Our facade-cleaning customers are tired of lifts and scaffolding, so I want us to build a washing drone for them. It's hose-fed: the pump and water stay on the ground, and the drone carries the nozzle to the wall or roof. They wash up to 50 m high, so it has to lift 10 kg of hanging hose with the water in it and still take off below 25 kg, because above that the permits get painful. Their pumps go up to 275 bar, and the hose coupler screws into a G3/8 port. Somebody will hook up the biggest pump they can find, so the nozzle end must stand 117 N of recoil.

Chargers are already out there for 44.4 V packs, so stay with that. I need 15 minutes of hover without hose and at least 6 with the full 10 kg. Packs get swapped all day, so that must be quick. One person should get it ready on site without tools. For transport, with the spraying end and the hose off, it should go into a box 650 mm each way. It works outdoors in its own spray. If one motor dies, it mustn't fall on the pavement; the pilot has to be able to bring it down.

We'd build about 120 a year. I'd like parts and labour under 9,000 euros each, so don't spend on big tooling or exotic material unless it really earns its keep. How you make it and who supplies it is up to you.

**Design reasoning**

## What 10 kg of hose does to the lift

I budget 13.5 kg for the drone, so it flies at 23.5 kg, or 230 N. Hover without hose should take about 2 kW. Power grows with weight to the power 1.5, so the full hose needs 2 × (23.5/13.5)^1.5 = 4.6 kW. Both are estimates.

The other load cases are:
- **Jet:** a 1.0 mm orifice at 275 bar passes 10.5 l/min and pushes back with 41 N. With the full hose, a tilt of asin(41/230) = 10° holds it. With hardly any hose hanging it takes 16 to 18°, depending on the final mass.
- **Largest pump:** 117 N along the nozzle.
- **Hard landing:** one side touches first, with 640 N on each of its two legs. On 13.5 kg that is 1,280/13.5 = 95 m/s², about 10 g.

## Eight rotors on four arms

| Layout | At the brief's limits | Verdict |
|---|---|---|
| Four 676 mm rotors | 58 N each to hover; the chosen motor peaks near 48 N. One failure drops it | out |
| Eight rotors on eight arms | With 50 mm between tips, axes lie 949 mm from the centre; the arms are too long for the box | out |
| Eight rotors in four coaxial pairs | Axes 588 mm from the centre, four folds | chosen |

At full load each shaft needs about 490 W (4.6 kW/8 at 85 %). The motor gives 2.5 N m at 4,000 rpm, or 1,047 W. Since torque follows speed squared, hover takes about 1.5 N m at 3,100 rpm, against 1.6 N m rated. Peak thrust is then 1.66 times the weight.

With one rotor dead, its arm and the opposite one carry up to 1.66 rotor shares each. The other two arms carry 2.34 each, of 3.32 available. Even at the best sharing, the hardest-worked rotors carry 1.33 shares each, which takes 1.33 × 1.5 = 2.0 N m, above the rated 1.6. Yaw control in that state, and the motors' heat on the way down from 50 m, need flight tests.

The motors are bought, sealed and drive the propellers directly. At 100 rpm/V, 44.4 V suits them without a gearbox.

## A fold that can't open in flight

Each arm hangs down when folded. A loose locking pin gets lost, and a threaded collar is slow and collects grit. I choose a push-in lock: push the arm 6 mm against two springs, then swing it down.

Peak thrust is 96 N an arm, at 388 mm from the pivot: 37 N m. The lock pin sits 38 mm out, so it takes 980 N, or 490 N a cheek. On 7 mm of cheek a 6 mm pin would give about 670 MPa of line pressure. I take 800 as the limit for 7075-T6, which leaves little reserve where a folding arm could drop the drone on people. So the cheeks are 11 mm thick at the lock pin, and the 50 mm pin fills them: 670 × √(7/11) = 534 MPa. The fork is of that alloy and the pins are hardened. The notch's floor is a 6° wedge, so the springs (46 N together) take up play. A 5 mm indexing plunger blocks the slide in flight and holds the folded arm.

## Legs that carry the batteries

The packs are too tall for the 44 mm body, and below it they would crowd the hose. They stand on trays outside the legs, each held by two straps and connected by one plug.

The legs splay 21°, so a landing force acts 160 mm outside the socket: 640 × 0.16 = 102 N m. A 2 mm plate alone, even over 100 mm of width, would see about 1,500 MPa. A pillar above each socket therefore reaches the upper plate, and the moment enters both plates as shear.

## Water straight through the middle

The hose hangs 18 mm from the body's centre. At the tail, 170 mm out, 10 kg would add 17 N m of pitch for the rotors to fight. A swivelling lance would need a moving 275 bar seal and a drive; a fixed lance is aimed by flying. Its nozzle ends about 20 mm ahead of the front rotors' edge.

The lance is 14 × 9 mm stainless tube: the bore's hoop stress is 27.5 × (49 + 20.25)/(49 − 20.25) = 66 MPa. The feed pipe behind it has an 8 mm bore, since a knock bends it most. Quick couplers free hose and lance by hand.

## Keeping spray off the electronics

Sealing the whole body would mean sealing four moving folds. I seal a smaller room, 233 × 155 mm, inside a wall between the plates. Leads pass the wall through slit seals, and a membrane vents the room. Above, 6 mm foam under the cover is pressed to about 4 mm on a rim round the hatch. Folds and slack cable loops stay outside and drain.

Computer and radio give off 10 W. They sit on an aluminium shelf, whose four solid posts lead the heat into the lower plate.

Each arm carries six leads from a slack loop, over a rounded saddle at the fold, to two potted controllers in the pod. Each motor has its own 40 A fuse, so a short costs one rotor.

## Materials and processes for 120 a year

| Pieces | Material | Process, and what it asks |
|---|---|---|
| Frame plates, shelf | 6061-T6 | laser cut; flat, plain holes |
| Pack trays | 5052-H32 | laser cut and bent; relief at the bends |
| Forks | 7075-T6 | milled; rounded inside corners |
| Pod shells, leg sockets, pillars, collars, hubs, pipe bracket | 6061-T6 | milled from few sides |
| Arm roots, tip sleeves | 6061-T6 | turned, then milled or drilled |
| Skid tees | PA6-GF30 | injection moulded; drafted bores |
| Lamp lenses | PC | injection moulded; drafted |
| Cover | ASA | vacuum formed; 5° draft |
| Nose, panels, bay wall, cap, saddles | ASA | printed; no tools |
| Hatch rim; gaskets | ASA; foam | laser cut |
| Inlet elbow, feed pipe, lance | stainless 316 | turned, cut, bent; the lance's mark etched |
| Arm, leg and skid tubes | carbon fibre | bought, cut and drilled |

The cost aim decides the frame plates. Carbon laminate would take about 40 % off their weight, but aluminium sheet is cheaper to buy and cut. The cost aim also keeps the large plastic pieces off injection tools. Motors, controllers, blades, packs, couplers, nozzle and plungers are bought.

## Building and servicing it

1. Build each pod half with its motor and controller. Bond the boom, pull the harness through, then clamp the halves on.
2. Pin the arms into their forks and screw those to the lower plate.
3. Add water inlet, leg sockets, pillars, bay wall and power board, then the legs.
4. Fit shelf, nose, panels and lead seals; close with upper plate, hatch rim and cover.
5. Fit lance, packs and propellers last.

Twelve screws free the cover. Shelf and power board then lift out through the hatch.

## Check against the brief

| Target | Verdict |
|---|---|
| Lift 10 kg of hose | To be tested; thrust margin by estimate 1.66 on the budget, 1.50 at 26.0 kg. At that weight hover takes 2.5/1.50 = 1.67 N m, above the motors' rated 1.6 N m; at 24.6 kg it would be 1.67 × 24.6/26.0 = 1.58 N m |
| Below 25 kg | Missed: the budget says 23.5 kg, but the parts add up to 15.5 kg and the leads to about 0.5 kg, which makes 26.0 kg with the hose. So 1.4 kg must come out, down to 14.6 kg empty. To be worked out is how much the packs (4.4 kg), frame plates and pod shells (0.7 kg each), forks (0.6 kg) and arm roots (0.5 kg) can lose and still do their work |
| 50 m | Met on weight only with light 6 mm bore hose: 50 × 0.16 = 8 kg. It costs roughly 35 bar in friction. With ordinary 19 mm hose, 10 kg is used up at 33 m, so 50 m of the light hose, with its coupler half crimped on, is sold with each drone |
| 275 bar | Met by calculation: 66 MPa in the lance and, at the weakest place, the inlet's wall round its G3/8 thread, 27.5 × (11² + 8.33²)/(11² − 8.33²) = 101 MPa; the steel yields at 205 MPa. The assembled line is to be proof-tested |
| 117 N recoil | Met for strength, by calculation: the 3.5° bend puts 1 N m on the feed pipe, 4 MPa; the inlet's 13 mm neck sees at most 13 MPa, of the 205 MPa that either can take. Holding position against it is another matter: it would take 31° of tilt with the full hose and 62° with hardly any. But at 275 bar even the biggest pump gets only 10.5 l/min through the 1.0 mm orifice, for 41 N; 117 N takes a bore of 1.0 × √(117/41) = 1.7 mm. A mark etched on the lance, just behind the nozzle's coupler, therefore forbids bores above 1.0 mm |
| G3/8, 44.4 V | Met: the inlet elbow has the G3/8 thread, and each pack has 12 cells × 3.7 V = 44.4 V |
| 15 min without hose | Missed as it stands: 80 % of 710 Wh at 2 kW gives 17 min on the budget, but at 16.0 kg it is 568 Wh/2.58 kW = 13.2 min. At 14.6 kg it would be 568 Wh/2.25 kW = 15.1 min, too close to call on an estimated power: it must be measured, and more weight shed if it comes out higher |
| 6 min with full hose | To be tested; about 7 on the budget, 6.4 at 26.0 kg |
| Quick pack change | Met: two straps and one plug each |
| 650 mm box | Met: within 600 mm each way, 556 mm high |
| One person, no tools | Met for arms, blades, lance, hose and packs; an arm's two springs push back with at most 63 N |
| One motor dead | To be tested |
| Spray | To be tested |
| 120 a year | Met by the choice of processes: only tees and lenses need injection tools |
| 9,000 euros | Not costed: parts and labour are to be added up from quotes before release; served by aluminium plates, printed covers and bought drives |

One weak spot is still open: about 84 N sideways at the nozzle's tip bends the feed pipe for good at its bracket (84 × 589/241 = 205 MPa). I have to ask you what knock against a wall it must survive; if that is more, the feed pipe must get thicker or be of stronger steel. 
There is no stop button on board; the handset stops the motors, and pulling both pack plugs cuts the power. But a slip on the handset could start the rotors while somebody handles packs or blades, so a lockout switch sits in the tail panel. The flight controller starts up with all eight throttle signals blocked, and only a press on that switch frees them; another press blocks them again. Once the rotors turn it ignores the switch, so that a chafed lead can't stop them.

## Too heavy, and not yet proven above a pavement

Weight holds up its release: the model that follows doesn't have the 1.4 kg of savings yet. Flight with one rotor dead must also be tested before the drone works above people.

design.py (build123d, millimetres) builds the pieces and their assembly, and ends with product, the parts list, where each made piece names the folder of its shop programs. Its other words: bodies: what moves as one, the first standing still; joins: how the copies of a body hold; joints: a tree, each at 0 in the pose drawn; stops: copies that meet at the end of a range; springs: their two ends; cables: drawn only; order: each copy with the way it comes from, and how far; show: about six seconds of the product at work; carries: the load of its use; yearly: how many are made in a year; spec: the ratings, loads, sizes and flows of such a product; drives: what moves each axis; tools: tool points with their payload; balances: it walks, flies, swims or balances. Part 1 of 4:

FILE: design.py
"""Hose-fed washing drone: four folding arms, eight coaxial rotors, a fixed lance, two packs on the legs."""
import functools
import math

from build123d import *

# Sizes are in the airframe's own axes: x aft, y to its right, the lance along -x. YAW turns it to face -y on the floor.


def sin(degrees):
    return math.sin(math.radians(degrees))


def cos(degrees):
    return math.cos(math.radians(degrees))


def tan(degrees):
    return math.tan(math.radians(degrees))


def square(x, y):
    """Four places, symmetric about both axes."""
    return [(sx * x, sy * y) for sx, sy in CORNERS]


def ring(radius, count, start=0):
    return [(radius * cos(start + 360 * i / count), radius * sin(start + 360 * i / count)) for i in range(count)]


# ---------------------------------------------------------------- layout
YAW = Rot(0, 0, 90)
ARM_NAMES = ("front left", "rear left", "rear right", "front right")
CORNERS = ((-1, -1), (1, -1), (1, 1), (-1, 1))
POD_XY = 416
ARM_SWEEP = 50                      # from the x axis
DIHEDRAL = 5
ARM_LENGTH = 390                    # pivot to rotor axis
PIVOT_DROP = 8                      # pivot below the arm's axis
FOLD_RANGE = 90
PROP_HEADINGS = (-41, -50, -21, 38, -42, -40, 63, 66)     # upper, lower for each arm
PROP_SENSES = (-1, 1, 1, -1, -1, 1, 1, -1)                # 1: anticlockwise from above

# ---------------------------------------------------------------- threads and fits
PITCH = {2.5: 0.45, 3: 0.5, 4: 0.7, 6: 1, 8: 1.25}
CLEAR = {2.5: 2.9, 3: 3.4, 4: 4.5}
LEAD_IN = 0.5
SLIP = 0.05                         # off a shaft that slides in, turns or is bonded
PRINT_PLAY = 0.2                    # off a printed spigot that is glued in
PRESS = 0.02                        # off a hole that a dowel is pressed into
PILOT_D = 2.4                       # for 2.9 tapping screws
KEY_D, KEY_LENGTH, KEY_HOLE, KEY_DRILL = 3, 8, 3.1, 2.8   # the dowel that locates one piece on the next
STANDOFF_D, STANDOFF_H, STANDOFF_HOLE = 5.56, 8, 4.2      # M3 broaching standoff
SEAL_WASHER, TEE_WASHER = (7, 3.2, 0.5), (9, 4.3, 0.8)    # nylon M3; ISO 7089 M4
GROMMET_D, GROMMET_WALL, SMALL_SEAL_D = 18, 2, 8
# leads as they pass their seals: across, up, diameter
ARM_LEADS = ((-2.2, 3.8, 3.4), (2.2, 3.8, 3.4), (4.4, 0, 2.4), (2.2, -3.8, 3.4), (-2.2, -3.8, 3.4), (-4.4, 0, 2.4))
PACK_LEADS = ((3.9, 0, 6.5), (-3.9, 0, 6.5), (0, 5.2, 2.4))
SENSOR_LEADS = ((4.4, 0, 3), (0, 0, 3), (-4.4, 0, 3))
PHASE_LEADS = ((0, -3.4, 2.6), (0, 0, 2.6), (0, 3.4, 2.6))
STATUS_LEADS = ((-1.6, 0, 2), (1.6, 0, 2))                # lamp, lockout switch

# ---------------------------------------------------------------- body
BELLY_T, DECK_T = 2, 1.5
BELLY_Z = 433                       # the folded pods pass over the skids and hang clear of the floor
BAY_H = 44
FLOOR_Z = BELLY_Z + BELLY_T
PIVOT_Z = FLOOR_Z + 13
ROOF_Z = FLOOR_Z + BAY_H
DECK_Z = ROOF_Z + DECK_T
BODY_X, BODY_Y = 176, 135
DECK_HALF = ((-208, 60), (-150, BODY_Y), (164, BODY_Y), (BODY_X, 118))
DECK_R = 14
BELLY_CORNER = (144, 108)           # where the corner cuts meet the side and the end
NOTCH_W, NOTCH_X, NOTCH_R = 28, -20, 4                    # room for the folded arm
STOP_NOTCH_W, STOP_NOTCH_X = 11, -33                      # and for its stop pin
SIDE_DRAIN, SIDE_DRAIN_AT = (116, 26), (-14, 103)
TAIL_DRAIN, TAIL_DRAIN_X = (32, 96), 146
HATCH, HATCH_X, HATCH_R = (220, 128), -2, 20              # shelf and power board lift out through it
COVER_T, COVER_EDGE_R, COVER_DRAFT = 1.5, 4.5, 5
COVER_Z = DECK_Z + 1                # the skirt sheds the spray, and the deck drains under it
COVER_H = DECK_Z + STANDOFF_H + COVER_T - COVER_Z
CROWN, CROWN_X, CROWN_R, CROWN_H, CROWN_SLOPE, CROWN_BLEND = (292, 136), -30, 50, 9, 32, 14
CROWN_T = 1.3                       # the sheet is drawn thinner over the crown
CROWN_TOP = COVER_H - COVER_T + CROWN_H + CROWN_T
RIM, RIM_R, RIM_W, RIM_H = (312, 162), 66, 5, 4           # an upstand round the hatch, under the crown's stiff foot
RIM_EAR_D, RIM_HOLE = 14, 6                               # four ears place it on the middle standoffs
COVER_GASKET_T = 6                  # soft closed-cell EPDM (30 kPa), squeezed by a third between rim and cover
COVER_GASKET_LAP = 1                # it is wider than the rim by this on each side
COVER_SCREWS, COVER_HOLE = [(CROWN_X + x, y) for place in ((36, 85), (107, 83), (157, 36)) for x, y in square(*place)], 4     # just outside the seal
CAP_X, CAP_Z = -117, COVER_Z + CROWN_TOP
CAP_D, CAP_H, CAP_WALL, CAP_R = 82, 34, 1.6, 3
NECK_D, NECK_BORE, NECK_H, NECK_FLARE = 56, 40, 23, 6
CAP_SCREWS = ring(24, 3)
CAP_FLOOR, CAP_LEAD_D = 3, 10
PANEL_H, PANEL_BULGE, PANEL_WALL, PANEL_GAP = 48, 16, 2, 0.3
POST_D, POST_IN, POST_HOLE = 9, 9, 13
SIDE_LENGTH, SIDE_POSTS, SIDE_RIB = 276, (-125, 0, 125), 24
TAIL_LENGTH, TAIL_POSTS, TAIL_RIB = 160, (-68, 68), 16
STATUS_Z = 22
SWITCH_X, SWITCH_D, SWITCH_DEPTH = -18, 12, 20            # the lockout switch, beside the status lamp
NOSE_X, NOSE_BACK_Y, NOSE_FRONT_Y = -213, 80, 70
NOSE_CHIN, NOSE_LOW, NOSE_BROW, NOSE_WALL = FLOOR_Z + 4, FLOOR_Z - 12, FLOOR_Z + 38, 2
NOSE_FIN_Y, NOSE_FIN_W, NOSE_FIN_X = 66, 3, POST_IN - BODY_X
EYE_Y, EYE_Z, EYE_D = 48, FLOOR_Z + 19, 22
CAMERA_Z, CAMERA_D = FLOOR_Z + 23, 14

# ---------------------------------------------------------------- dry bay
BAY, BAY_R, BAY_WALL, BAY_FLANGE, BAY_FLANGE_T = (236, 158), 24, 1.5, 3, 1.2
GASKET_T, GASKET_SQUEEZE = 3, 1
BAY_TOP = BAY_H - GASKET_T + GASKET_SQUEEZE
BAY_POSTS = square(48, 72.5)
ENTRY_Z, ARM_ENTRY_Y, PACK_ENTRY_X, VENT_X = FLOOR_Z + 20, 23, 22, -20

# ---------------------------------------------------------------- avionics
BOARD, BOARD_T, BOARD_R = (140, 100), 2, 4
BOARD_Z = FLOOR_Z + STANDOFF_H
BOARD_SCREWS = square(32, 27)
MOTOR_PLUG_Y, BUS_PLUG_Y, AVIONICS_PLUG_X = (24, 39), 8, (-24, -6)
XT30_PINS = (9, 5, 1.9)                                   # from the edge, pitch, hole
FUSE_PINS = (22, 9.3, (6, 2))                             # ATO blade fuse: from the edge, pitch, slot
TERMINAL, TERMINAL_PINS = (10, 10, 6), (4.43, 1.85)       # M5 board terminal; pitch and hole of its nine pins
TERMINAL_Y, TERMINAL_PITCH = 38, 17
LUG_T, LUG_BARREL, LUG_REACH = 1, 8, 19                   # M5 ring lug for 8 AWG
SPACER_H = 20
SHELF, SHELF_X, SHELF_T, SHELF_R = (216, 68), -3, DECK_T, 8
SHELF_Z = BOARD_Z + BOARD_T + SPACER_H
# Four solid posts carry the shelf's ends, and lead the heat of computer and radio into the lower plate; all their faces have thermal paste.
SHELF_POST_X, SHELF_POST_Y, SHELF_POST_D, SHELF_POST_H = 93, 49, 14, SHELF_Z - FLOOR_Z
SHELF_POSTS = square(SHELF_POST_X, SHELF_POST_Y)
AUTOPILOT, DAMPER, DAMPER_X = (80, 44, 14), (20, 40, 4), 28
COMPUTER, COMPUTER_X = (62, 56, 16), -79
RADIO, RADIO_X = (46, 44, 15), 80
UNIT_SCREW_Y = 16
RECEIVER_D, RECEIVER_H = 62, 17
WHIP_AT, WHIP_DROP, WHIP_LENGTH = (-62, -70), 41, 141
STUB_AT, STUB_LENGTH = (72, -70), 28
PACK_LEAD_AT, SLEEVE_OVER_LEADS = (68, 116), 15

# ---------------------------------------------------------------- fold and lock
PIVOT_D, LOCK_D, LOCK_SPAN, LOCK_TRAVEL = 8, 6, 38, 6
LOCK_AT = (LOCK_SPAN * cos(DIHEDRAL), LOCK_SPAN * sin(DIHEDRAL))
SLOT_PLAY, GATE_W = 0.06, 6.8
NOTCH_TAPER, TAKE_UP, LIP_R = 6, 0.5, 1                   # the notch's floor is a wedge, with travel left for wear
RAMP_START, RAMP_SLOPE, RAMP_LENGTH = -5, 25, 16          # pushes the rising arm in against its springs
TONGUE_W, CHEEK_T, FORK_GAP = 26, 11, 26.1
FORK_W = FORK_GAP + 2 * CHEEK_T
CHEEK_Y = (FORK_GAP + CHEEK_T) / 2
FORK_BACK, FORK_NOSE, FORK_SHOULDER, FORK_NOSE_TOP = -46, 47, -10, 12
FORK_LOW, FORK_TOP = FLOOR_Z - PIVOT_Z, ROOF_Z - PIVOT_Z
FORK_WALL, FORK_SILL, FORK_R, SILL_R = 3, -8, 5.5, 3.2
FORK_SCREWS = [(x, y) for x in (-39, -21) for y in (-CHEEK_Y, CHEEK_Y)]
FORK_DOWELS = [(-30, y) for y in (-CHEEK_Y, CHEEK_Y)]
FRAME_THREAD = 8
HARNESS_Z = 14.5
FAIRLEAD_D, FAIRLEAD_BORE, FAIRLEAD_FLANGE_D, FAIRLEAD_FLARE = 22, 18, 27, 45     # the sleeved harness runs loose in it
HARNESS_R = 10                      # fairlead and saddle: the 3.4 leads bend no tighter than 3.4 diameters
SPRING_D, SPRING_WIRE, SPRING_COILS, SPRING_FREE = 6.4, 0.9, 24, 50       # together 46 N locked, 63 N pushed in
SPRING_BORE, PLUG_LENGTH, PLUG_THREAD = 6.8, 8, 10
SPRING_FITTED = -FORK_BACK - PLUG_LENGTH - PIVOT_D / 2
RELIEF, RELIEF_X, RELIEF_Z = 4, (-14, 8, 30), 7           # the cheeks are thinner between the springs and the lock pin
POCKET_X, POCKET_Z, POCKET_W, POCKET_DEPTH = (-37, 12), 13, 10, 8
PIVOT_LENGTH, LOCK_PIN_LENGTH = 50, 50
STOP_D, STOP_LENGTH, STOP_TOP = 8, 26, 1                  # folded, this pin lies flat under the sill, pushed in or not
STOP_X = STOP_D / 2 - FORK_LOW
PLUNGER_X, PLUNGER_THREAD, PLUNGER_PITCH = 18, 8, 0.75    # indexing plunger: it blocks the slide in flight, and holds the folded arm
INDEX_D, INDEX_STROKE, INDEX_DEPTH = 5, 5, 6

# ---------------------------------------------------------------- arm
TUBE_D, TUBE_BORE = 35, 32
SLEEVE_D, SLEEVE_BORE = 40, 35.1
ROOT_TAIL, ROOT_SHOULDER, ROOT_SEAT, ROOT_END, ROOT_CHAMFER = -9, 55, 57, 92, 3
ROOT_BOLT = 75
ROOT_WAY_D, ROOT_WAY_Z = 19, 6.5
SADDLE_BORE, SADDLE_Z, SADDLE_T, SADDLE_W = 14, 7.5, 4, 22
ROOT_SEAL_X, ROOT_SEAL_LENGTH, ROOT_SEAL_SQUEEZE = 8, 10, 0.7
ROOT_DRAIN_D, ROOT_DRAIN_X, ROOT_DRAIN_DEPTH = 5, ROOT_SEAT - 2, 8        # at the tube's lowest point; it also lets the arm breathe
ROOT_HOLE_D, ROOT_HOLES = 6, (30, 48)                     # lightening
# The plunger finds a hole in the open arm and a slot in the folded one, whose springs push the pivot on by TAKE_UP to the end of its own slot
INDEX_HOLE_D, INDEX_SLOT_W = INDEX_D + 2 * TAKE_UP, INDEX_D + 0.5
INDEX_HOLE, INDEX_SLOT = ((reach * cos(turn - DIHEDRAL), reach * sin(turn - DIHEDRAL) - PIVOT_DROP) for turn, reach in ((0, PLUNGER_X), (FOLD_RANGE, PLUNGER_X - TAKE_UP)))
SILL_X = -LOCK_TRAVEL - (SLEEVE_D / 2 - PIVOT_DROP) / cos(DIHEDRAL) - FORK_SILL * tan(DIHEDRAL) - 1
SPOT_D, SPOT_DEPTH = 10, 0.5
CROSS_D, CROSS_BORE = 6, 4.2        # a smooth tube round each cross bolt clocks the joint and shields the leads
TIP_START, TIP_SEAT, TIP_BOLT = -97, -61, -73             # from the rotor axis
TIP_GROOVE, TIP_GROOVE_W, TIP_GROOVE_DEPTH = -82, 1.5, 0.5
SPIGOT_D, SPIGOT_BORE, SPIGOT_END = 30, 24, -39
TUBE_LENGTH = ARM_LENGTH + TIP_SEAT - ROOT_SEAT

# ---------------------------------------------------------------- pod
POD_D, POD_HALF, POD_WALL, POD_FLOOR, POD_SPLIT = 82, 27.5, 1.6, 2, 0.2
BOSS_X, BOSS_W, BOSS_H, LUG_W, LUG_H, POD_BLEND = -58, 28, 21, 50, 11.5, 5.5
CLAMP_X, CLAMP_Y, CLAMP_PITCH = -50, 20, 8
POD_STEP = 0.4                                            # the ledge round each end
PAD_X, PAD_W = 41.5, 48
LAMP_WAY = (10, 7)
ESC_SCREW_Y, ESC_EAR_D, ESC = 31.5, 9, (30, 50, 11)
LAND_H, LAND_NOTCH = 2.5, 9         # each controller's heat plate lies on this land in thermal paste, over the motor screws' heads
ROOM_D = POD_D - 2 * POD_WALL - 0.4                       # the floor's cutter stays off the wall
ESC_Z = POD_HALF - POD_FLOOR - LAND_H
SERVICE_Y = 13                      # the middle of the harness's service loop
LAMP, LAMP_BOARD_T, LENS_H, LENS_WALL = (46, 22), 1, 4, 1.4
LAMP_SCREWS = ((17.5, 4), (-17.5, -4))
LED_PITCH, DOME_R, DOME_H = 11, 6, 1.1

# ---------------------------------------------------------------- motor, from its foot
BASE_H, BASE_FLOOR, BASE_RIM, BASE_SPOKE = 8, 1.6, 1.5, 8
PILOT_SEAT_D, PILOT_H = 24, 2
BASE_CIRCLE = 35
BASE_SCREWS = ring(BASE_CIRCLE / 2, 4, 45)                # four M4
PHASE_HOLE_D, PHASE_HOLE_X, DRAIN_D = 14, 30, 2.5
STEM_D, STEM_SHOULDER_D, STEM_TOP = 24, 28, 29
STATOR_D, STATOR_Z, STATOR_H, STATOR_TEETH, COIL_OUT = 74, 13, 10, 24, 3
RING_BORE, RING_Z, MAGNET_BORE, MAGNETS = 79.5, 8.5, 75, 28
BELL_TOP, BELL_DOME, BELL_R, BELL_WEB, BELL_LIP, BELL_SPIGOT = 35, 4, 3, 1.6, 1.2, 2
SEAT_D, SEAT_Z, SEAT_THREAD = 30, 45, 8
SHAFT_D, SHAFT_HEAD_D, SHAFT_HEAD_H = 8, 10, 3

# ---------------------------------------------------------------- propeller
HUB_SCREWS = ring(11.5, 4, 45)                            # four M3 on a 23 circle
BLADE_PIVOT, JOURNAL_D, HUB_POST_D = 26, 8, 8
HUB_END_D, HUB_MIDDLE_D, HUB_T, HUB_PLATE_T = 24, 32, 3.5, 2
ROOT_T, WAVE_GAP, BLADE_EYE_D, BLADE_BORE = 4.4, 0.7, 22, 8.2
BLADE_SPRING = (16, 8.4, 0.5, 1)                          # outside, inside, thickness, free height
HUB_H = HUB_T + ROOT_T + WAVE_GAP
BLADE_Z = SEAT_Z + HUB_T + ROOT_T / 2
BLADE_FOLD = 106                    # each way, to the hub's posts
# along the blade, chord, leading edge's y and z, pitch angle, thickness
BLADE_ROWS = ((4, 19, 9.5, 0, 0, 4), (9, 20, 10, 0, 0, 4), (17, 23, 11.5, 0, 0, 4), (32, 35, 14.5, 3, 13, 3.9), (50, 57, 20, 6, 18, 3.3),
              (75, 68, 24, 6, 20, 2.9), (120, 63, 23, 6, 16, 2.8), (170, 53, 20, 6, 12, 2.8), (220, 44, 17, 6, 9.5, 2.6),
              (265, 36, 14, 6, 8, 2.2), (288, 30, 11, 4.5, 7, 1.9), (302, 21, 3, -1, 7, 1.6), (312, 8, -8, -9, 7, 1.5))
CAMBER = 0.035

# ---------------------------------------------------------------- legs and packs
LEG_D, LEG_BORE, LEG_LENGTH, LEG_X, SPLAY = 25, 23, 421, 100, 21
FITTING_D, FITTING_BORE = 31, 25.1
SKID_CAP_D, SKID_CAP_BORE, SKID_CAP_DEPTH, SKID_CAP_END = 28, 24.4, 18, 6
SOLE_W = 14                         # it stands on the caps' soles, not on the tees
SKID_Y, SKID_Z, SKID_LENGTH = 256, FITTING_D / 2 + 1, 534
LEG_TOP = (BELLY_Z - SKID_Z) / cos(SPLAY)
SOCKET_LENGTH, SOCKET_HEAD, SOCKET_FLOOR, SOCKET_WAY = 42, 17, 10, 22
SOCKET_W, SOCKET_IN, SOCKET_OUT, SOCKET_R = 36, 18, 19, 5
SOCKET_SCREW_Y = (-9, 15)
SOCKET_SCREWS = [(x, y) for x in (-13.5, 13.5) for y in SOCKET_SCREW_Y]
SOCKET_DOWELS = [(x, sum(SOCKET_SCREW_Y) / 2) for x in (-14.5, 14.5)]
PILLAR_FOOT, PILLAR_D, PILLAR_WEB = (36, 33, 4), 8, 2.5                       # it ties each leg to the upper plate
PILLAR_SCREWS = [(0, y) for y in SOCKET_SCREW_Y]
EAR_W, EAR_OUT, PINCH_Y, SLIT, BLEND = 16, 23, 18, 2.5, 3.2
SOCKET_PINCH_Z = -35
SOCKET_BAND, CROSS_SLIT_DEPTH = 14, 15                    # a cross slit frees the clamp's band from the head
LEG_FOOT = LEG_TOP - SOCKET_FLOOR - LEG_LENGTH
TEE_LENGTH, TEE_H, TEE_WAY, TEE_BOLT_Z, TEE_BOSS_D, TEE_BOSS_Y = 52, 42, 21, 31, 11, 16
COLLAR_T, COLLAR_FOOT, COLLAR_W, COLLAR_SCREW_X, COLLAR_HEEL, COLLAR_THREAD = 10, 17, 38, 14.5, 5, 8.5
PACK, PACK_R = (226, 70, 106), 9
PAD_T, LEDGE_PAD = 3, (34, 16)                            # non-slip pads behind and under the pack
STRAP_W, STRAP_T, STRAP_X = 25, 1.5, 52
BUCKLE, BUCKLE_Z = (31, 6, 24), 18
TRAY_T, TRAY_BEND, TRAY_R, TRAY_S = 1.5, 1.5, 3, 195      # s: along the leg from the skid
TRAY_ROWS, TRAY_EAR = (-45, 45), (242, 16)                # two collars on each leg take the pack's moment as a couple
LEDGE_H, LEDGE_W, LEDGE_PITCH = 28, 218, 87               # one flange under the whole pack, with three pads
LIP_H, LIP_W, LIP_PLAY = 14, 30, 1                        # beside the pack's hard end caps
HOLDER_S, HOLDER_DEPTH, HOLDER_NECK, HOLDER_EAR, HOLDER_LIP = 348, 21, 22.6, 5, 19
PACK_SOCKET, PACK_PLUG, PACK_PIN_PITCH = (32, 15, 26), (32, 15, 20), 11
SOCKET_INSERT, SOCKET_INSERT_Z = 7, 20
HOLDER_THROAT = (19, 11)                                  # the leads pass it lugs first; then it is potted to the brim
HOLDER_SKIRT = 5                                          # run-off drips from it, below the joint of socket and plug
HOLDER_H = HOLDER_LIP + PACK_SOCKET[2] + HOLDER_SKIRT

# ---------------------------------------------------------------- water
PIPE_Z, INLET_X = FLOOR_Z - 31, 18
ELBOW_FLANGE_D, ELBOW_FLANGE_T, ELBOW_NECK_D, ELBOW_D, ELBOW_SHOULDER, ELBOW_H = 38, 6, 13, 22, 15, 56
ELBOW_RIM_D, ELBOW_RIM_H = 25, 3                          # the face for the bonded seal
ELBOW_SCREWS = ring(15, 4, 45)
ELBOW_SOCKET_D, ELBOW_SEAT, PORT_DEPTH, PORT_DRILLED = 14.25, 5, 12, 15
G38, G14 = (16.66, 1.337), (13.16, 1.337)                 # ISO 228 pipe threads: diameter, pitch
G38_SEAL, G14_SEAL = (23.8, 17.3, 2), (20.6, 13.7, 2)     # bonded seals: outside, inside, thickness
LANCE_D, LANCE_BORE, LANCE_GRIP, UNION_NUT = 14, 9, 14, 22        # the plain tubes bottom in cutting-ring unions
FEED_D, FEED_BORE = LANCE_D, 8      # to bear a knock at the nozzle
COUPLER_X, COUPLER_LENGTH, NIPPLE_LENGTH = -232, 42, 28
FEED_START = INLET_X - ELBOW_SEAT
FEED_LENGTH = FEED_START - COUPLER_X + LANCE_GRIP
LANCE_X = COUPLER_X - COUPLER_LENGTH - NIPPLE_LENGTH + LANCE_GRIP
LANCE_ROOT, LANCE_BEND, LANCE_R, LANCE_RUN = 36, 3.5, 60, 289
TIP_COUPLER, TIP_NIPPLE, TIP_THREAD = 45, 7, 11
FILTER_LENGTH, NOZZLE_COLLAR, NOZZLE_LENGTH, NOZZLE_D, NOZZLE_TIP_D = 40, 9, 74, 37, 29
NOZZLE_SEAMS = ((8, 34.5), (40, 33))                      # along the shell, diameter at the groove's floor
ORIFICE_D = 1                       # at 275 bar 10.5 l/min and 41 N of recoil, which at most 18 degrees of tilt hold
BRACKET_SIDE = ((-148, BELLY_Z), (-174, BELLY_Z), (-174, PIPE_Z + 17), (-190, PIPE_Z + 11), (-190, PIPE_Z - 17), (-160, PIPE_Z - 17), (-148, PIPE_Z + 6))
BRACKET_W, BRACKET_BORE, BRACKET_SCREWS, BRACKET_PINCH = 22, 14.1, (-167, -155), (-175, PIPE_Z - 12)
HOSE_D, HOSE_END = 19, 44

# ================================================================ places
HEADINGS = [math.degrees(math.atan2(sy * sin(ARM_SWEEP), sx * cos(ARM_SWEEP))) for sx, sy in CORNERS]
FOLD_REACH = ARM_LENGTH * cos(DIHEDRAL) - PIVOT_DROP * sin(DIHEDRAL)
FOLDS = [Pos(x, y, PIVOT_Z) * Rot(0, 0, h) * Pos(-FOLD_REACH, 0, 0) for (x, y), h in zip(square(POD_XY, POD_XY), HEADINGS)]
ARMS = [fold * Rot(0, -DIHEDRAL, 0) * Pos(0, 0, PIVOT_DROP) for fold in FOLDS]
PODS = [arm * Pos(ARM_LENGTH, 0, 0) for arm in ARMS]
HALVES = [pod * Rot(flip, 0, 0) for pod in PODS for flip in (0, 180)]
MOTORS = [half * Pos(0, 0, POD_HALF) for half in HALVES]
PROP_TURNS = [(heading - HEADINGS[m // 2]) * (-1) ** m for m, heading in enumerate(PROP_HEADINGS)]
ROTORS = [motor * Rot(0, 0, turn) for motor, turn in zip(MOTORS, PROP_TURNS)]
JOURNALS = [rotor * Rot(0, 0, turn) * Pos(BLADE_PIVOT, 0, 0) for rotor in ROTORS for turn in (0, 180)]
BLADES = [journal * Pos(0, 0, BLADE_Z) * Rot(180 * (b // 2 % 2), 0, 0) for b, journal in enumerate(JOURNALS)]
FACING = Location(Plane.YZ)         # a piece's z along the place's x, its y upward
LAMPS = [pod * Pos(PAD_X, 0, 0) * FACING for pod in PODS]
PLUNGERS = [fold * Pos(PLUNGER_X, 0, 0) * Rot(90 * sx * sy, 0, 0) * Pos(0, 0, FORK_W / 2 - RELIEF) for fold, (sx, sy) in zip(FOLDS, CORNERS)]     # toward nose and tail
STOP_SEAT = Pos(0, 0, -PIVOT_DROP) * Rot(0, DIHEDRAL, 0) * Pos(STOP_X, 0, STOP_TOP)      # in the arm root
SIDES = [Rot(0, 0, turn) * Pos(0, SKID_Y, SKID_Z) * Rot(SPLAY, 0, 0) for turn in (180, 0)]
AFT = (-1, 1)                       # the way aft along each side's own x
LEGS = [side * Pos(aft * x, 0, 0) for side, aft in zip(SIDES, AFT) for x in (-LEG_X, LEG_X)]
SOCKET_TOPS = [leg * Pos(0, 0, LEG_TOP) * Rot(-SPLAY, 0, 0) for leg in LEGS]
COLLAR_S = [TRAY_S + row for row in TRAY_ROWS]
COLLARS = [leg * Pos(0, 0, s) for s in COLLAR_S for leg in LEGS] + [leg * Pos(0, 0, HOLDER_S) for leg in LEGS[1::2]]
TRAYS = [side * Pos(0, COLLAR_FOOT, TRAY_S) * Rot(-90, 0, 0) for side in SIDES]
PACKS = [tray * Pos(0, 0, TRAY_T + PAD_T) for tray in TRAYS]
HOLDERS = [collar * Pos(0, COLLAR_FOOT, COLLAR_T / 2) for collar in COLLARS[-2:]]
PANELS = [Rot(0, 0, turn) * Pos(0, BODY_Y, FLOOR_Z) for turn in (180, 0)]
TAIL = Rot(0, 0, -90) * Pos(0, BODY_X, FLOOR_Z)
CAP = Pos(CAP_X, 0, CAP_Z)
UP, DOWN, AHEAD, ASTERN = Rot(0, 0, 0), Rot(180, 0, 0), Rot(0, -90, 0), Rot(0, 90, 0)     # where a piece's z points
PORT, STARBOARD = Rot(90, 0, 0), Rot(-90, 0, 0)
CROSSES = [place for arm, pod in zip(ARMS, PODS) for place in (arm * Pos(ROOT_BOLT, 0, 0) * PORT, pod * Pos(TIP_BOLT, 0, 0))]
INLET = Pos(INLET_X, 0, BELLY_Z - ELBOW_H - G38_SEAL[2]) * DOWN
COUPLER = Pos(COUPLER_X, 0, PIPE_Z) * AHEAD
LANCE_END = (-LANCE_ROOT - LANCE_R * sin(LANCE_BEND) - LANCE_RUN * cos(LANCE_BEND), 0,
             -LANCE_R * (1 - cos(LANCE_BEND)) - LANCE_RUN * sin(LANCE_BEND))
TIP = Pos(LANCE_X, 0, PIPE_Z) * Pos(LANCE_END) * Rot(0, -90 - LANCE_BEND, 0) * Pos(0, 0, -LANCE_GRIP)
NOZZLE = TIP * Pos(0, 0, TIP_COUPLER + TIP_NIPPLE + G14_SEAL[2])
BOARD_TOP = BOARD_Z + BOARD_T
SHELF_TOP = SHELF_Z + SHELF_T
# plugs on the power board: origin on the board's edge, x outward
MOTOR_PLUGS = [Pos(sx * BOARD[0] / 2, sy * y, BOARD_TOP) * Rot(0, 0, 90 - 90 * sx) for sx, sy in CORNERS for y in MOTOR_PLUG_Y]
BUS_PLUGS = [*(Pos(sx * BOARD[0] / 2, sy * BUS_PLUG_Y, BOARD_TOP) * Rot(0, 0, 90 - 90 * sx) for sx, sy in CORNERS),
             *(Pos(x, sy * BOARD[1] / 2, BOARD_TOP) * Rot(0, 0, 90 * sy) for x, sy in zip(AVIONICS_PLUG_X, (-1, 1)))]
UNIT_PLUGS = [Pos(x, sy * BOARD[1] / 2, BOARD_TOP) * Rot(0, 0, 90 * sy) for x, sy in zip(AVIONICS_PLUG_X[::-1], (-1, 1))]     # radio, computer
TERMINALS = [Pos(PACK_ENTRY_X - pole * TERMINAL_PITCH / 2, sy * TERMINAL_Y, BOARD_TOP) * Rot(0, 0, 90 * sy) for sy in (-1, 1) for pole in (1, -1)]
# plugs on each controller's inner face, x outward
ESC_PLUGS, PHASE_PLUGS, LAMP_PLUGS = ([half * Pos(x, y, ESC_Z - ESC[2]) * DOWN * Rot(0, 0, turn) for half in halves]
                                      for x, y, turn, halves in ((-8, 0, 180, HALVES), (8, 0, 0, HALVES), (8, -16, 90, HALVES[::2])))
# where leads enter the dry bay: origin on the wall's outer face, x outward
ARM_ENTRIES = [Pos(sx * BAY[0] / 2, sy * ARM_ENTRY_Y, ENTRY_Z) * Rot(0, 0, 90 - 90 * sx) for sx, sy in CORNERS]
PACK_ENTRIES = [Pos(PACK_ENTRY_X, sy * BAY[1] / 2, ENTRY_Z) * Rot(0, 0, 90 * sy) for sy in (-1, 1)]
SENSOR_ENTRY, STATUS_ENTRY = (Pos(sx * BAY[0] / 2, 0, ENTRY_Z) * Rot(0, 0, 90 - 90 * sx) for sx in (-1, 1))
VENT = Pos(VENT_X, BAY[1] / 2, ENTRY_Z) * Rot(0, 0, 90)


def at(place, x=0, y=0, z=0):
    """A point of that place, in the product's frame."""
    return [round(v, 4) for v in (YAW * place * Pos(x, y, z)).position]


def way(place, x=0, y=0, z=0):
    """A direction of that place, in the product's frame."""
    return [round(v, 6) for v in ((YAW * place * Pos(x, y, z)).position - (YAW * place).position).normalized()]


def plan(place, x, y):
    """A point of that place, in the airframe's plan."""
    return tuple(round(v, 4) for v in (place * Pos(x, y)).position)[:2]


FORK_HOLES = [plan(fold, x, y) for fold in FOLDS for x, y in FORK_SCREWS]
SOCKET_HOLES = [plan(top, x, y) for top in SOCKET_TOPS for x, y in SOCKET_SCREWS]
PILLAR_HOLES = [plan(top, x, y) for top in SOCKET_TOPS for x, y in PILLAR_SCREWS]
FORK_DOWEL_HOLES = [plan(fold, x, y) for fold in FOLDS for x, y in FORK_DOWELS]
SOCKET_DOWEL_HOLES = [plan(top, x, y) for top in SOCKET_TOPS for x, y in SOCKET_DOWELS]
NOSE_POSTS = [(NOSE_FIN_X, y) for y in (-NOSE_FIN_Y, NOSE_FIN_Y)]
POST_HOLES = [*(plan(panel, x, -POST_IN) for panel in PANELS for x in SIDE_POSTS), *(plan(TAIL, x, -POST_IN) for x in TAIL_POSTS), *NOSE_POSTS, *BAY_POSTS]
WATER_HOLES = [*((INLET_X + x, y) for x, y in ELBOW_SCREWS), *((x, 0) for x in BRACKET_SCREWS)]
LEAD_HOLES = [(PACK_LEAD_AT[0], sy * PACK_LEAD_AT[1]) for sy in (-1, 1)]
UNIT_HOLES = [(x, y) for x in (COMPUTER_X, RADIO_X) for y in (-UNIT_SCREW_Y, UNIT_SCREW_Y)]
TRAY_HOLES = [(x + dx, y) for x, y in square(LEG_X, TRAY_ROWS[1]) for dx in (-COLLAR_SCREW_X, COLLAR_SCREW_X)]
ANTENNA_HOLE = 6.5                  # SMA bulkhead

# ================================================================ shared features
STANDING = (Align.CENTER, Align.CENTER, Align.MIN)
HANGING = (Align.CENTER, Align.CENTER, Align.MAX)


def half_section(*points):
    """The (radius, z) outline of a round piece."""
    with BuildSketch(Plane.XZ) as section:
        Polygon(*points, align=None)
    return section.sketch


def near(sketch, points, within=0.01):
    """The sketch's corners at these points."""
    return [v for v in sketch.vertices() if any(math.dist((v.X, v.Y), p) < within for p in points)]


def on_circle(sketch, d):
    """The sketch's corners where something meets the circle of this diameter, but for its seam."""
    return [v for v in sketch.vertices() if abs(math.hypot(v.X, v.Y) - d / 2) < 0.01 and abs(v.Y) > 0.01]


def bore(d, depth):
    """A hole from each current location down its z."""
    Cylinder(d / 2, depth, align=HANGING, mode=Mode.SUBTRACT)


def tap_drill(d):
    return round(d - PITCH[d] + 0.001, 2)


def drilled_depth(d, thread):
    return thread + 2.5 * PITCH[d]


def tapped(d, thread):
    """A blind tapped hole from each current location down its z."""
    bore(d, thread)
    bore(tap_drill(d), drilled_depth(d, thread))


def doweled(depth):
    """A blind reamed hole from each current location down its z; the dowel stops on its step."""
    bore(KEY_D - PRESS, depth)
    bore(KEY_DRILL, depth + 1)


def lead_in(d):
    """A chamfer at the mouth of a bore that runs from each current location down its z."""
    Cone(d / 2, d / 2 + LEAD_IN, LEAD_IN, align=HANGING, mode=Mode.SUBTRACT)


def tube(d, inside, length):
    with BuildPart() as part:
        Cylinder(d / 2, length, align=STANDING)
        Cylinder(inside / 2, length, align=STANDING, mode=Mode.SUBTRACT)
    return part.part


def hexagon(across_flats, z=0):
    with BuildSketch(Plane.XY.offset(z)) as flats:
        RegularPolygon(across_flats / 2, 6, major_radius=False)
    return flats.sketch


# ================================================================ body
def deck_outline(inset=0):
    with BuildSketch() as outline:
        Polygon(*[(x, -y) for x, y in DECK_HALF], *reversed(DECK_HALF), align=None)
        fillet(outline.vertices(), DECK_R)
        if inset:
            offset(amount=-inset)
    return outline.sketch


def hatch():
    with BuildSketch() as opening, Locations((HATCH_X, 0)):
        RectangleRounded(*HATCH, HATCH_R)
    return opening.sketch


def belly_outline():
    side_x, end_y = BELLY_CORNER
    with BuildSketch() as outline:
        Polygon((-BODY_X, -end_y), (-side_x, -BODY_Y), (side_x, -BODY_Y), (BODY_X, -end_y),
                (BODY_X, end_y), (side_x, BODY_Y), (-side_x, BODY_Y), (-BODY_X, end_y), align=None)
        with Locations(*[Pos(0, 0, -PIVOT_Z) * fold * Pos(NOTCH_X, 0) for fold in FOLDS]):
            RectangleRounded(2 * NOTCH_W, NOTCH_W, NOTCH_R, align=(Align.MIN, Align.CENTER), mode=Mode.SUBTRACT)
            with Locations((STOP_NOTCH_X - NOTCH_X, 0)):
                RectangleRounded(NOTCH_W, STOP_NOTCH_W, 1, align=(Align.MIN, Align.CENTER), mode=Mode.SUBTRACT)
        with Locations(*[(SIDE_DRAIN_AT[0], sy * SIDE_DRAIN_AT[1]) for sy in (-1, 1)]):
            RectangleRounded(*SIDE_DRAIN, 10, mode=Mode.SUBTRACT)
        with Locations((TAIL_DRAIN_X, 0)):
            RectangleRounded(*TAIL_DRAIN, 10, mode=Mode.SUBTRACT)
    return outline.sketch


BELLY_DRILLING = {CLEAR[4]: FORK_HOLES + SOCKET_HOLES + WATER_HOLES + SHELF_POSTS, CLEAR[3]: POST_HOLES, STANDOFF_HOLE: BOARD_SCREWS,
                  KEY_HOLE: FORK_DOWEL_HOLES + SOCKET_DOWEL_HOLES, ANTENNA_HOLE: [WHIP_AT, STUB_AT], GROMMET_D: LEAD_HOLES}
DECK_DRILLING = {CLEAR[4]: FORK_HOLES + PILLAR_HOLES, CLEAR[3]: POST_HOLES, STANDOFF_HOLE: COVER_SCREWS}
SHELF_DRILLING = {CLEAR[3]: BOARD_SCREWS + UNIT_HOLES, CLEAR[4]: SHELF_POSTS}


def plate(outline, thickness, drilling):
    with BuildPart() as part:
        extrude(outline, thickness, dir=(0, 0, 1))
        for d, places in drilling.items():
            with Locations(*[(x, y, thickness) for x, y in places]):
                bore(d, thickness)
    return part.part


def make_lower_plate():
    return plate(belly_outline(), BELLY_T, BELLY_DRILLING)


def make_upper_plate():
    return plate(deck_outline() - hatch(), DECK_T, DECK_DRILLING)


def shelf_outline():
    """A strip under the three units, with an arm out to each post."""
    inner = SHELF_POST_X - SHELF_R - 1
    with BuildSketch() as outline:
        with Locations((SHELF_X, 0)):
            Rectangle(*SHELF)
        for side in (-1, 1):
            end = SHELF_X + side * SHELF[0] / 2
            with Locations(((side * inner + end) / 2, 0)):
                Rectangle(abs(end) - inner, 2 * (SHELF_POST_Y + SHELF_R))
        fillet(outline.vertices(), SHELF_R)
    return outline.sketch


def make_avionics_shelf():
    return plate(shelf_outline(), SHELF_T, SHELF_DRILLING)


def make_shelf_post():
    with BuildPart() as post:
        Cylinder(SHELF_POST_D / 2, SHELF_POST_H, align=STANDING)
        with Locations(Pos(0, 0, SHELF_POST_H), DOWN):
            tapped(4, FRAME_THREAD)
    return post.part


def rim_outline(ears=(), lap=0):
    with BuildSketch() as outline:
        with Locations((CROWN_X, 0)):
            for grow, mode in ((lap, Mode.ADD), (-RIM_W - lap, Mode.SUBTRACT)):
                RectangleRounded(RIM[0] + 2 * grow, RIM[1] + 2 * grow, RIM_R + grow, mode=mode)
        for ear in ears:
            with Locations(ear):
                Circle(RIM_EAR_D / 2)
    return outline.sketch


def make_hatch_rim():
    ears = COVER_SCREWS[:4]
    return plate(rim_outline(ears), RIM_H, {RIM_HOLE: ears})


def make_cover_gasket():
    return plate(rim_outline(lap=COVER_GASKET_LAP), COVER_GASKET_T, {})


def bay_outline(grow):
    with BuildSketch() as outline:
        RectangleRounded(BAY[0] + 2 * grow, BAY[1] + 2 * grow, BAY_R + grow)
    return outline.sketch


def make_bay_wall():
    """A closed wall between the plates, round all the electronics; its posts set the gasket's squeeze."""
    land = BAY_TOP - BAY_FLANGE_T
    with BuildPart() as wall:
        extrude(bay_outline(0), BAY_TOP)
        for z in (0, land):
            extrude(Pos(0, 0, z) * bay_outline(BAY_FLANGE), BAY_FLANGE_T)
        extrude(Pos(0, 0, land) * bay_outline(BAY_FLANGE), -BAY_FLANGE, taper=45)
        extrude(bay_outline(-BAY_WALL), BAY_TOP, mode=Mode.SUBTRACT)
        with Locations(*[(x, math.copysign(BAY[1] / 2 - BAY_WALL - 1, y)) for x, y in BAY_POSTS]):
            Box(POST_D / 2, 3, BAY_TOP, align=STANDING)
        with Locations(*BAY_POSTS):
            Cylinder(POST_D / 2, BAY_H, align=STANDING)
            with Locations(Pos(0, 0, BAY_H), DOWN):
                bore(PILOT_D, POST_HOLE)
        for d, entries in ((GROMMET_D, [*ARM_ENTRIES, *PACK_ENTRIES, SENSOR_ENTRY]), (SMALL_SEAL_D, [STATUS_ENTRY, VENT])):
            with Locations(*[Pos(0, 0, -FLOOR_Z) * entry * FACING for entry in entries]):
                bore(d, BAY_WALL)
    return wall.part


def make_bay_gasket():
    return plate(bay_outline(BAY_FLANGE) - bay_outline(-BAY_WALL), GASKET_T, {})


def cover_body(inset):
    """The cover as a solid, or with an inset the room under it."""
    top = COVER_H - inset
    shrink = 2 * inset * tan(CROWN_SLOPE / 2)
    with BuildPart() as body:
        extrude(deck_outline(inset), top, dir=(0, 0, 1), taper=COVER_DRAFT)
        fillet(body.edges().group_by(Axis.Z)[-1], COVER_EDGE_R - inset)
        with BuildSketch(Plane.XY.offset(top)), Locations((CROWN_X, 0)):
            RectangleRounded(CROWN[0] - shrink, CROWN[1] - shrink, CROWN_R - shrink / 2)
        extrude(amount=CROWN_H if inset else CROWN_TOP - COVER_H, taper=90 - CROWN_SLOPE)
        fillet(body.edges().group_by(Axis.Z)[-1], CROWN_BLEND - inset)
        rim = body.faces().filter_by(Plane.XY).sort_by(Axis.Z)[1]
        fillet(rim.inner_wires()[0].edges(), CROWN_BLEND + inset)
    return body.part


COVER_DRILLING = [*((x, y, COVER_H, COVER_HOLE) for x, y in COVER_SCREWS),
                  *((CAP_X + x, y, CROWN_TOP, CLEAR[3]) for x, y in CAP_SCREWS), (CAP_X, 0, CROWN_TOP, CAP_LEAD_D)]


def make_cover():
    with BuildPart() as cover:
        add(cover_body(0))
        add(cover_body(COVER_T), mode=Mode.SUBTRACT)
        for x, y, z, d in COVER_DRILLING:
            with Locations((x, y, z)):
                bore(d, 2 * COVER_T)
    return cover.part


def make_cap_base():
    spigot = CAP_D / 2 - CAP_WALL - 0.15
    with BuildPart() as base:
        revolve(half_section((NECK_BORE / 2, 0), (NECK_D / 2, 0), (NECK_D / 2, NECK_H - NECK_FLARE), (spigot, NECK_H),
                             (spigot, NECK_H + CAP_FLOOR), (CAP_LEAD_D / 2, NECK_H + CAP_FLOOR), (CAP_LEAD_D / 2, NECK_H),
                             (NECK_BORE / 2, NECK_H)), Axis.Z)
        with Locations(*[Pos(x, y) * DOWN for x, y in CAP_SCREWS]):
            bore(PILOT_D, POST_HOLE)
    return base.part


def make_cap():
    with BuildPart() as cap:
        Cylinder(CAP_D / 2, CAP_H, align=STANDING)
        chamfer(cap.edges().sort_by(Axis.Z)[-1], CAP_R / 2)
        Cylinder(CAP_D / 2 - CAP_WALL, CAP_H - CAP_WALL, align=STANDING, mode=Mode.SUBTRACT)
    return cap.part


def panel(length, posts, rib):
    """A bulged strip that closes the bay: x along it, y outward from the plates' edge."""
    out, inside = PANEL_BULGE, PANEL_BULGE - PANEL_WALL
    with BuildPart() as part:
        with BuildSketch(Plane.YZ):
            with BuildLine():
                Line((out, 14), (out, 30))
                TangentArc((out, 30), (3, PANEL_H), tangent=(0, 1))
                Polyline((3, PANEL_H), (PANEL_GAP, PANEL_H), (PANEL_GAP, 0), (10, 0))
                TangentArc((out, 14), (10, 0), tangent=(0, -1))
            make_face()
        extrude(amount=length / 2, both=True)
        with BuildSketch(Plane.YZ):
            Polygon((0, PANEL_WALL), (9, PANEL_WALL), (12.6, 8), (inside, 14), (inside, 30), (11.5, 36), (0, 46.4), align=None)
        extrude(amount=length / 2 - PANEL_WALL, both=True, mode=Mode.SUBTRACT)
        for x in posts:
            back = -rib if x else -POST_IN
            with BuildSketch(Plane.YZ.offset(x)):
                Polygon((back, 0), (9, 0), (inside + 1, 14), (inside + 1, 30), (7, BAY_H), (back, BAY_H), align=None)
            extrude(amount=PANEL_WALL / 2, both=True)
        with Locations(*[(x, -POST_IN) for x in posts]):
            Cylinder(POST_D / 2, BAY_H, align=STANDING)
            with Locations(Pos(0, 0, BAY_H), DOWN):
                bore(PILOT_D, POST_HOLE)
    return part.part


def make_side_panel():
    return panel(SIDE_LENGTH, SIDE_POSTS, SIDE_RIB)


def make_tail_panel():
    with BuildPart() as tail:
        add(panel(TAIL_LENGTH, TAIL_POSTS, TAIL_RIB))
        with Locations(Pos(0, PANEL_BULGE, STATUS_Z) * STARBOARD):
            bore(5.2, 2 * PANEL_WALL)
        with Locations(Pos(SWITCH_X, PANEL_BULGE, STATUS_Z) * STARBOARD):
            bore(SWITCH_D + PRINT_PLAY, 2 * PANEL_WALL)
    return tail.part


def nose_body(inset):
    front, back = NOSE_X + inset, -BODY_X - PANEL_GAP + inset
    chin = NOSE_CHIN - NOSE_LOW
    with BuildPart() as body:
        with BuildSketch(Plane.YZ.offset(front)), Locations((0, (NOSE_CHIN + NOSE_BROW) / 2)):
            RectangleRounded(2 * NOSE_FRONT_Y - inset, NOSE_BROW - NOSE_CHIN - inset, 10 - inset / 2)
        for x, y in ((NOSE_X + chin + 2 + inset / 2, NOSE_BACK_Y - 2), (back, NOSE_BACK_Y)):
            with BuildSketch(Plane.YZ.offset(x)), Locations((0, (NOSE_LOW + ROOF_Z) / 2)):
                RectangleRounded(2 * (y - inset), ROOF_Z - NOSE_LOW - 2 * inset, 10 - inset)
        loft(ruled=True)
    return body.part


def make_nose():
    with BuildPart() as nose:
        add(nose_body(0))
        add(nose_body(NOSE_WALL), mode=Mode.SUBTRACT)
        for y in (-NOSE_FIN_Y, NOSE_FIN_Y):
            with BuildSketch(Plane.XZ.offset(-y)):
                Polygon((NOSE_X + 1, NOSE_CHIN + 4), (NOSE_X + 12, FLOOR_Z), (NOSE_FIN_X, FLOOR_Z), (NOSE_FIN_X, ROOF_Z),
                        (NOSE_X + 22, ROOF_Z), (NOSE_X + 1, NOSE_BROW - 4), align=None)
            extrude(amount=NOSE_FIN_W / 2, both=True)
        with Locations(*[(x, y, FLOOR_Z) for x, y in NOSE_POSTS]):
            Cylinder(POST_D / 2, BAY_H, align=STANDING)
        with Locations(*NOSE_POSTS), Locations(Pos(0, 0, ROOF_Z), Pos(0, 0, FLOOR_Z) * DOWN):
            bore(PILOT_D, POST_HOLE)
        with Locations(*[Pos(NOSE_X, y, EYE_Z) * AHEAD for y in (-EYE_Y, EYE_Y)]):
            bore(EYE_D + 0.4, 2 * NOSE_WALL)
        with Locations(Pos(NOSE_X, 0, CAMERA_Z) * AHEAD):
            bore(CAMERA_D + 0.4, 2 * NOSE_WALL)
    return nose.part


def make_power_board():
    with BuildPart() as board:
        with BuildSketch():
            RectangleRounded(*BOARD, BOARD_R)
            with Locations(*BOARD_SCREWS):
                Circle(1.6, mode=Mode.SUBTRACT)
            inside, pitch, d = XT30_PINS
            with Locations(*[plan(plug, -inside, side * pitch / 2) for plug in MOTOR_PLUGS for side in (-1, 1)]):
                Circle(d / 2, mode=Mode.SUBTRACT)
            inside, pitch, slot = FUSE_PINS
            with Locations(*[plan(plug, side * pitch / 2 - inside, 0) for plug in MOTOR_PLUGS for side in (-1, 1)]):
                SlotOverall(*slot, mode=Mode.SUBTRACT)
            pitch, d = TERMINAL_PINS
            with Locations(*[plan(terminal, 0, 0) for terminal in TERMINALS]), GridLocations(pitch, pitch, 3, 3):
                Circle(d / 2, mode=Mode.SUBTRACT)
        extrude(amount=BOARD_T)
    return board.part


# ================================================================ fold and lock
def fork_side():
    with BuildSketch(Plane.XZ) as side:
        Polygon((FORK_BACK, FORK_LOW), (FORK_NOSE, FORK_LOW), (FORK_NOSE, FORK_NOSE_TOP), (FORK_SHOULDER, FORK_TOP), (FORK_BACK, FORK_TOP), align=None)
        fillet(near(side, [(FORK_NOSE, FORK_LOW), (FORK_NOSE, FORK_NOSE_TOP)]), 5)
    return side.sketch

def fork_slots():
    """The pivot's slot, and the lock pin's notch with the gate through which it swings down.

    The notch's level roof takes the thrust; its floor rises outward, so that the springs wedge the pin.
    """
    wall = LOCK_SPAN + GATE_W / 2
    top = (wall * cos(RAMP_START) - LOCK_TRAVEL, wall * sin(RAMP_START))
    foot = (top[0] + RAMP_LENGTH * sin(RAMP_SLOPE), top[1] - RAMP_LENGTH * cos(RAMP_SLOPE))
    roof = LOCK_AT[1] + LOCK_D / 2
    ends = [(LOCK_AT[0] + travel, LOCK_D / 2 - travel * tan(NOTCH_TAPER / 2)) for travel in (-LOCK_TRAVEL, 2 * TAKE_UP)]      # x and radius
    with BuildSketch(Plane.XZ) as slots:
        with Locations(((TAKE_UP - LOCK_TRAVEL) / 2, 0)):
            SlotCenterToCenter(LOCK_TRAVEL + TAKE_UP, PIVOT_D + SLOT_PLAY)
        for x, r in ends:
            with Locations((x, roof - r)):
                Circle(r)
        Polygon(*[(x + r * sin(NOTCH_TAPER), roof - r - r * cos(NOTCH_TAPER)) for x, r in ends], *[(x, roof) for x, _ in reversed(ends)], align=None)
        with BuildLine(mode=Mode.PRIVATE) as swing:
            CenterArc((-LOCK_TRAVEL, 0), LOCK_SPAN, -50, 50 + DIHEDRAL - 1)
        SlotArc(swing.edges()[0], GATE_W)
        Polygon((top[0] - GATE_W / 2, top[1]), (foot[0] - 2 * GATE_W, foot[1]), foot, top, align=None)
        fillet(near(slots, [(wall - LOCK_TRAVEL, 0)], 0.5), LIP_R)
    return slots.sketch


def fork_relief():
    (back, ahead, end), far = RELIEF_X, FORK_NOSE + BAY_H
    with BuildSketch(Plane.XZ) as relief:
        Polygon((ahead, -far), (end, -far), (end, far), (back, far), (back, RELIEF_Z), (ahead, RELIEF_Z), align=None)
        fillet(near(relief, [(back, RELIEF_Z), (ahead, RELIEF_Z)]), FORK_R)
    return relief.sketch


def fork_gap(back, radius):
    with BuildSketch() as gap, Locations((back, 0)):
        RectangleRounded(FORK_NOSE - back + 3 * FORK_R, FORK_GAP, radius, align=(Align.MIN, Align.CENTER))
    return gap.sketch


def make_hinge_fork():
    with BuildPart() as fork:
        extrude(fork_side(), FORK_W / 2, both=True)
        extrude(Pos(0, 0, FORK_SILL) * fork_gap(FORK_BACK + FORK_WALL, FORK_R), BAY_H, mode=Mode.SUBTRACT)
        extrude(fork_gap(SILL_X, SILL_R), BAY_H, both=True, mode=Mode.SUBTRACT)
        extrude(fork_slots(), FORK_W, both=True, mode=Mode.SUBTRACT)
        for side in (-1, 1):
            extrude(Pos(0, side * FORK_W / 2, 0) * fork_relief(), RELIEF, both=True, mode=Mode.SUBTRACT)
            with BuildSketch(Plane.XZ.offset(side * FORK_W / 2)), Locations((sum(POCKET_X) / 2, POCKET_Z)):
                SlotCenterToCenter(POCKET_X[1] - POCKET_X[0], POCKET_W)
            extrude(amount=POCKET_DEPTH, both=True, mode=Mode.SUBTRACT)
        with Locations(*FORK_SCREWS), Locations(Pos(0, 0, FORK_TOP), Pos(0, 0, FORK_LOW) * DOWN):
            tapped(4, FRAME_THREAD)
        with Locations(*[Pos(x, y, FORK_LOW) * DOWN for x, y in FORK_DOWELS]):
            doweled(KEY_LENGTH - BELLY_T)
        with Locations(Pos(PLUNGER_X, FORK_W / 2, 0) * STARBOARD):
            bore(PLUNGER_THREAD, FORK_W)        # in both cheeks, so that one fork serves all four corners
        with Locations(*[Pos(FORK_BACK, y, 0) * AHEAD for y in (-CHEEK_Y, CHEEK_Y)]):
            bore(8, PLUG_THREAD)
            bore(SPRING_BORE, -FORK_BACK - LOCK_TRAVEL)
        with Locations(Pos(FORK_BACK, 0, HARNESS_Z) * AHEAD):
            bore(FAIRLEAD_D, 3 * FORK_WALL)
    return fork.part


def make_fork_fairlead():
    """A wide bell mouth toward the slack loop; z points out of the fork's back."""
    hole, spigot, flange = FAIRLEAD_BORE / 2, (FAIRLEAD_D - PRINT_PLAY) / 2, FAIRLEAD_FLANGE_D / 2
    with BuildPart() as fairlead:
        with BuildSketch(Plane.XZ) as section:
            with BuildLine():
                mouth = JernArc((hole, 0), (0, 1), HARNESS_R, -FAIRLEAD_FLARE) @ 1
                Polyline((hole, 0), (hole, -FORK_WALL), (spigot, -FORK_WALL), (spigot, 0), (flange, 0), (flange, HARNESS_R * sin(FAIRLEAD_FLARE)), mouth)
            make_face()
            fillet(near(section, [(hole, -FORK_WALL)]), 1)
        revolve(axis=Axis.Z)
    return fairlead.part


def make_cable_saddle():
    """In the arm's own axes; it is glued in with its flanks parallel to the tongue's.

    As the arm folds, the harness wraps round its groove, whose floor has HARNESS_R; the seal behind holds the leads still.
    """
    face, crest, low = ROOT_TAIL - SADDLE_T, ROOT_TAIL - SADDLE_T + HARNESS_R, SADDLE_Z - SADDLE_BORE / 2 - HARNESS_R
    with BuildPart() as saddle:
        with BuildSketch(Plane.YZ.offset(face)) as flange:
            with Locations((0, ROOT_WAY_Z)):
                Circle(SADDLE_W / 2)
                Rectangle(SADDLE_W, ROOT_WAY_Z - low, align=(Align.CENTER, Align.MAX))
            fillet(flange.vertices().group_by(Axis.Y)[0], 2)
        extrude(amount=SADDLE_T)
        with Locations(Pos(ROOT_TAIL, 0, ROOT_WAY_Z) * ASTERN):
            Cylinder((ROOT_WAY_D - PRINT_PLAY) / 2, crest - ROOT_TAIL, align=STANDING)
        with BuildSketch(Plane.YZ.offset(crest)), Locations((0, SADDLE_Z)):
            Circle(SADDLE_BORE / 2)
        revolve(axis=Axis((crest, 0, low), (0, -1, 0)), revolution_arc=120, mode=Mode.SUBTRACT)
        with Locations(Pos(face, 0, SADDLE_Z + PRINT_PLAY / 2) * AHEAD):
            bore(SADDLE_BORE + PRINT_PLAY, HARNESS_R)
    return saddle.part


def make_lock_spring():
    return tube(SPRING_D, SPRING_D - 2 * SPRING_WIRE, SPRING_FITTED)


def sleeve_section(*points):
    """The (x, radius) outline of a round piece that lies along the arm."""
    with BuildSketch() as section:
        Polygon(*points, align=None)
    return section.sketch


def index_slot():
    with BuildSketch(Plane.XZ) as slot, Locations(INDEX_SLOT):
        SlotCenterToCenter(2 * TAKE_UP, INDEX_SLOT_W, rotation=FOLD_RANGE - DIHEDRAL)
    return slot.sketch


def make_arm_root():
    r, inner = SLEEVE_D / 2, SLEEVE_BORE / 2
    with BuildPart() as root:
        revolve(sleeve_section((ROOT_TAIL, 0), (ROOT_SEAT, 0), (ROOT_SEAT, inner), (ROOT_END - LEAD_IN, inner), (ROOT_END, inner + LEAD_IN),
                               (ROOT_END, r - LEAD_IN), (ROOT_END - LEAD_IN, r), (ROOT_TAIL + ROOT_CHAMFER, r), (ROOT_TAIL, r - ROOT_CHAMFER)), Axis.X)
        with Locations(*[(ROOT_SHOULDER, side * (TONGUE_W + r) / 2, 0) for side in (-1, 1)]):
            Box(ROOT_END, r, SLEEVE_D, align=(Align.MAX, Align.CENTER, Align.CENTER), mode=Mode.SUBTRACT)
        with Locations(*[Pos(ROOT_TAIL, side * TONGUE_W / 2, 0) * Rot(0, 0, 45) for side in (-1, 1)]):
            Box(LEAD_IN / sin(45), LEAD_IN / sin(45), SLEEVE_D, mode=Mode.SUBTRACT)
        for x, d in ((0, PIVOT_D - PRESS), (LOCK_SPAN, LOCK_D - PRESS), *((x, ROOT_HOLE_D) for x in ROOT_HOLES)):
            with Locations(Pos(x, r, -PIVOT_DROP) * STARBOARD):
                bore(d, SLEEVE_D)
        for side, facing in ((1, STARBOARD), (-1, PORT)):
            with Locations(Pos(INDEX_HOLE[0], side * TONGUE_W / 2, INDEX_HOLE[1]) * facing):
                bore(INDEX_HOLE_D, INDEX_DEPTH)
            extrude(Pos(0, side * TONGUE_W / 2, 0) * index_slot(), INDEX_DEPTH, both=True, mode=Mode.SUBTRACT)
        with Locations(STOP_SEAT):
            bore(STOP_D - PRESS, STOP_LENGTH)
        with Locations(Pos(ROOT_BOLT, r, 0) * STARBOARD, Pos(ROOT_BOLT, -r, 0) * PORT):
            bore(SPOT_D, SPOT_DEPTH)
            bore(CROSS_D, r)
        with Locations(Pos(ROOT_TAIL, 0, ROOT_WAY_Z) * AHEAD):
            bore(ROOT_WAY_D, ROOT_SEAT - ROOT_TAIL)
            lead_in(ROOT_WAY_D)
        with Locations(Pos(ROOT_DRAIN_X, 0, -r) * DOWN):
            bore(ROOT_DRAIN_D, ROOT_DRAIN_DEPTH)
            with Locations((0, 0, -ROOT_DRAIN_DEPTH)):
                Cone(0, ROOT_DRAIN_D / 2, 0.3 * ROOT_DRAIN_D, align=HANGING, mode=Mode.SUBTRACT)
    return root.part
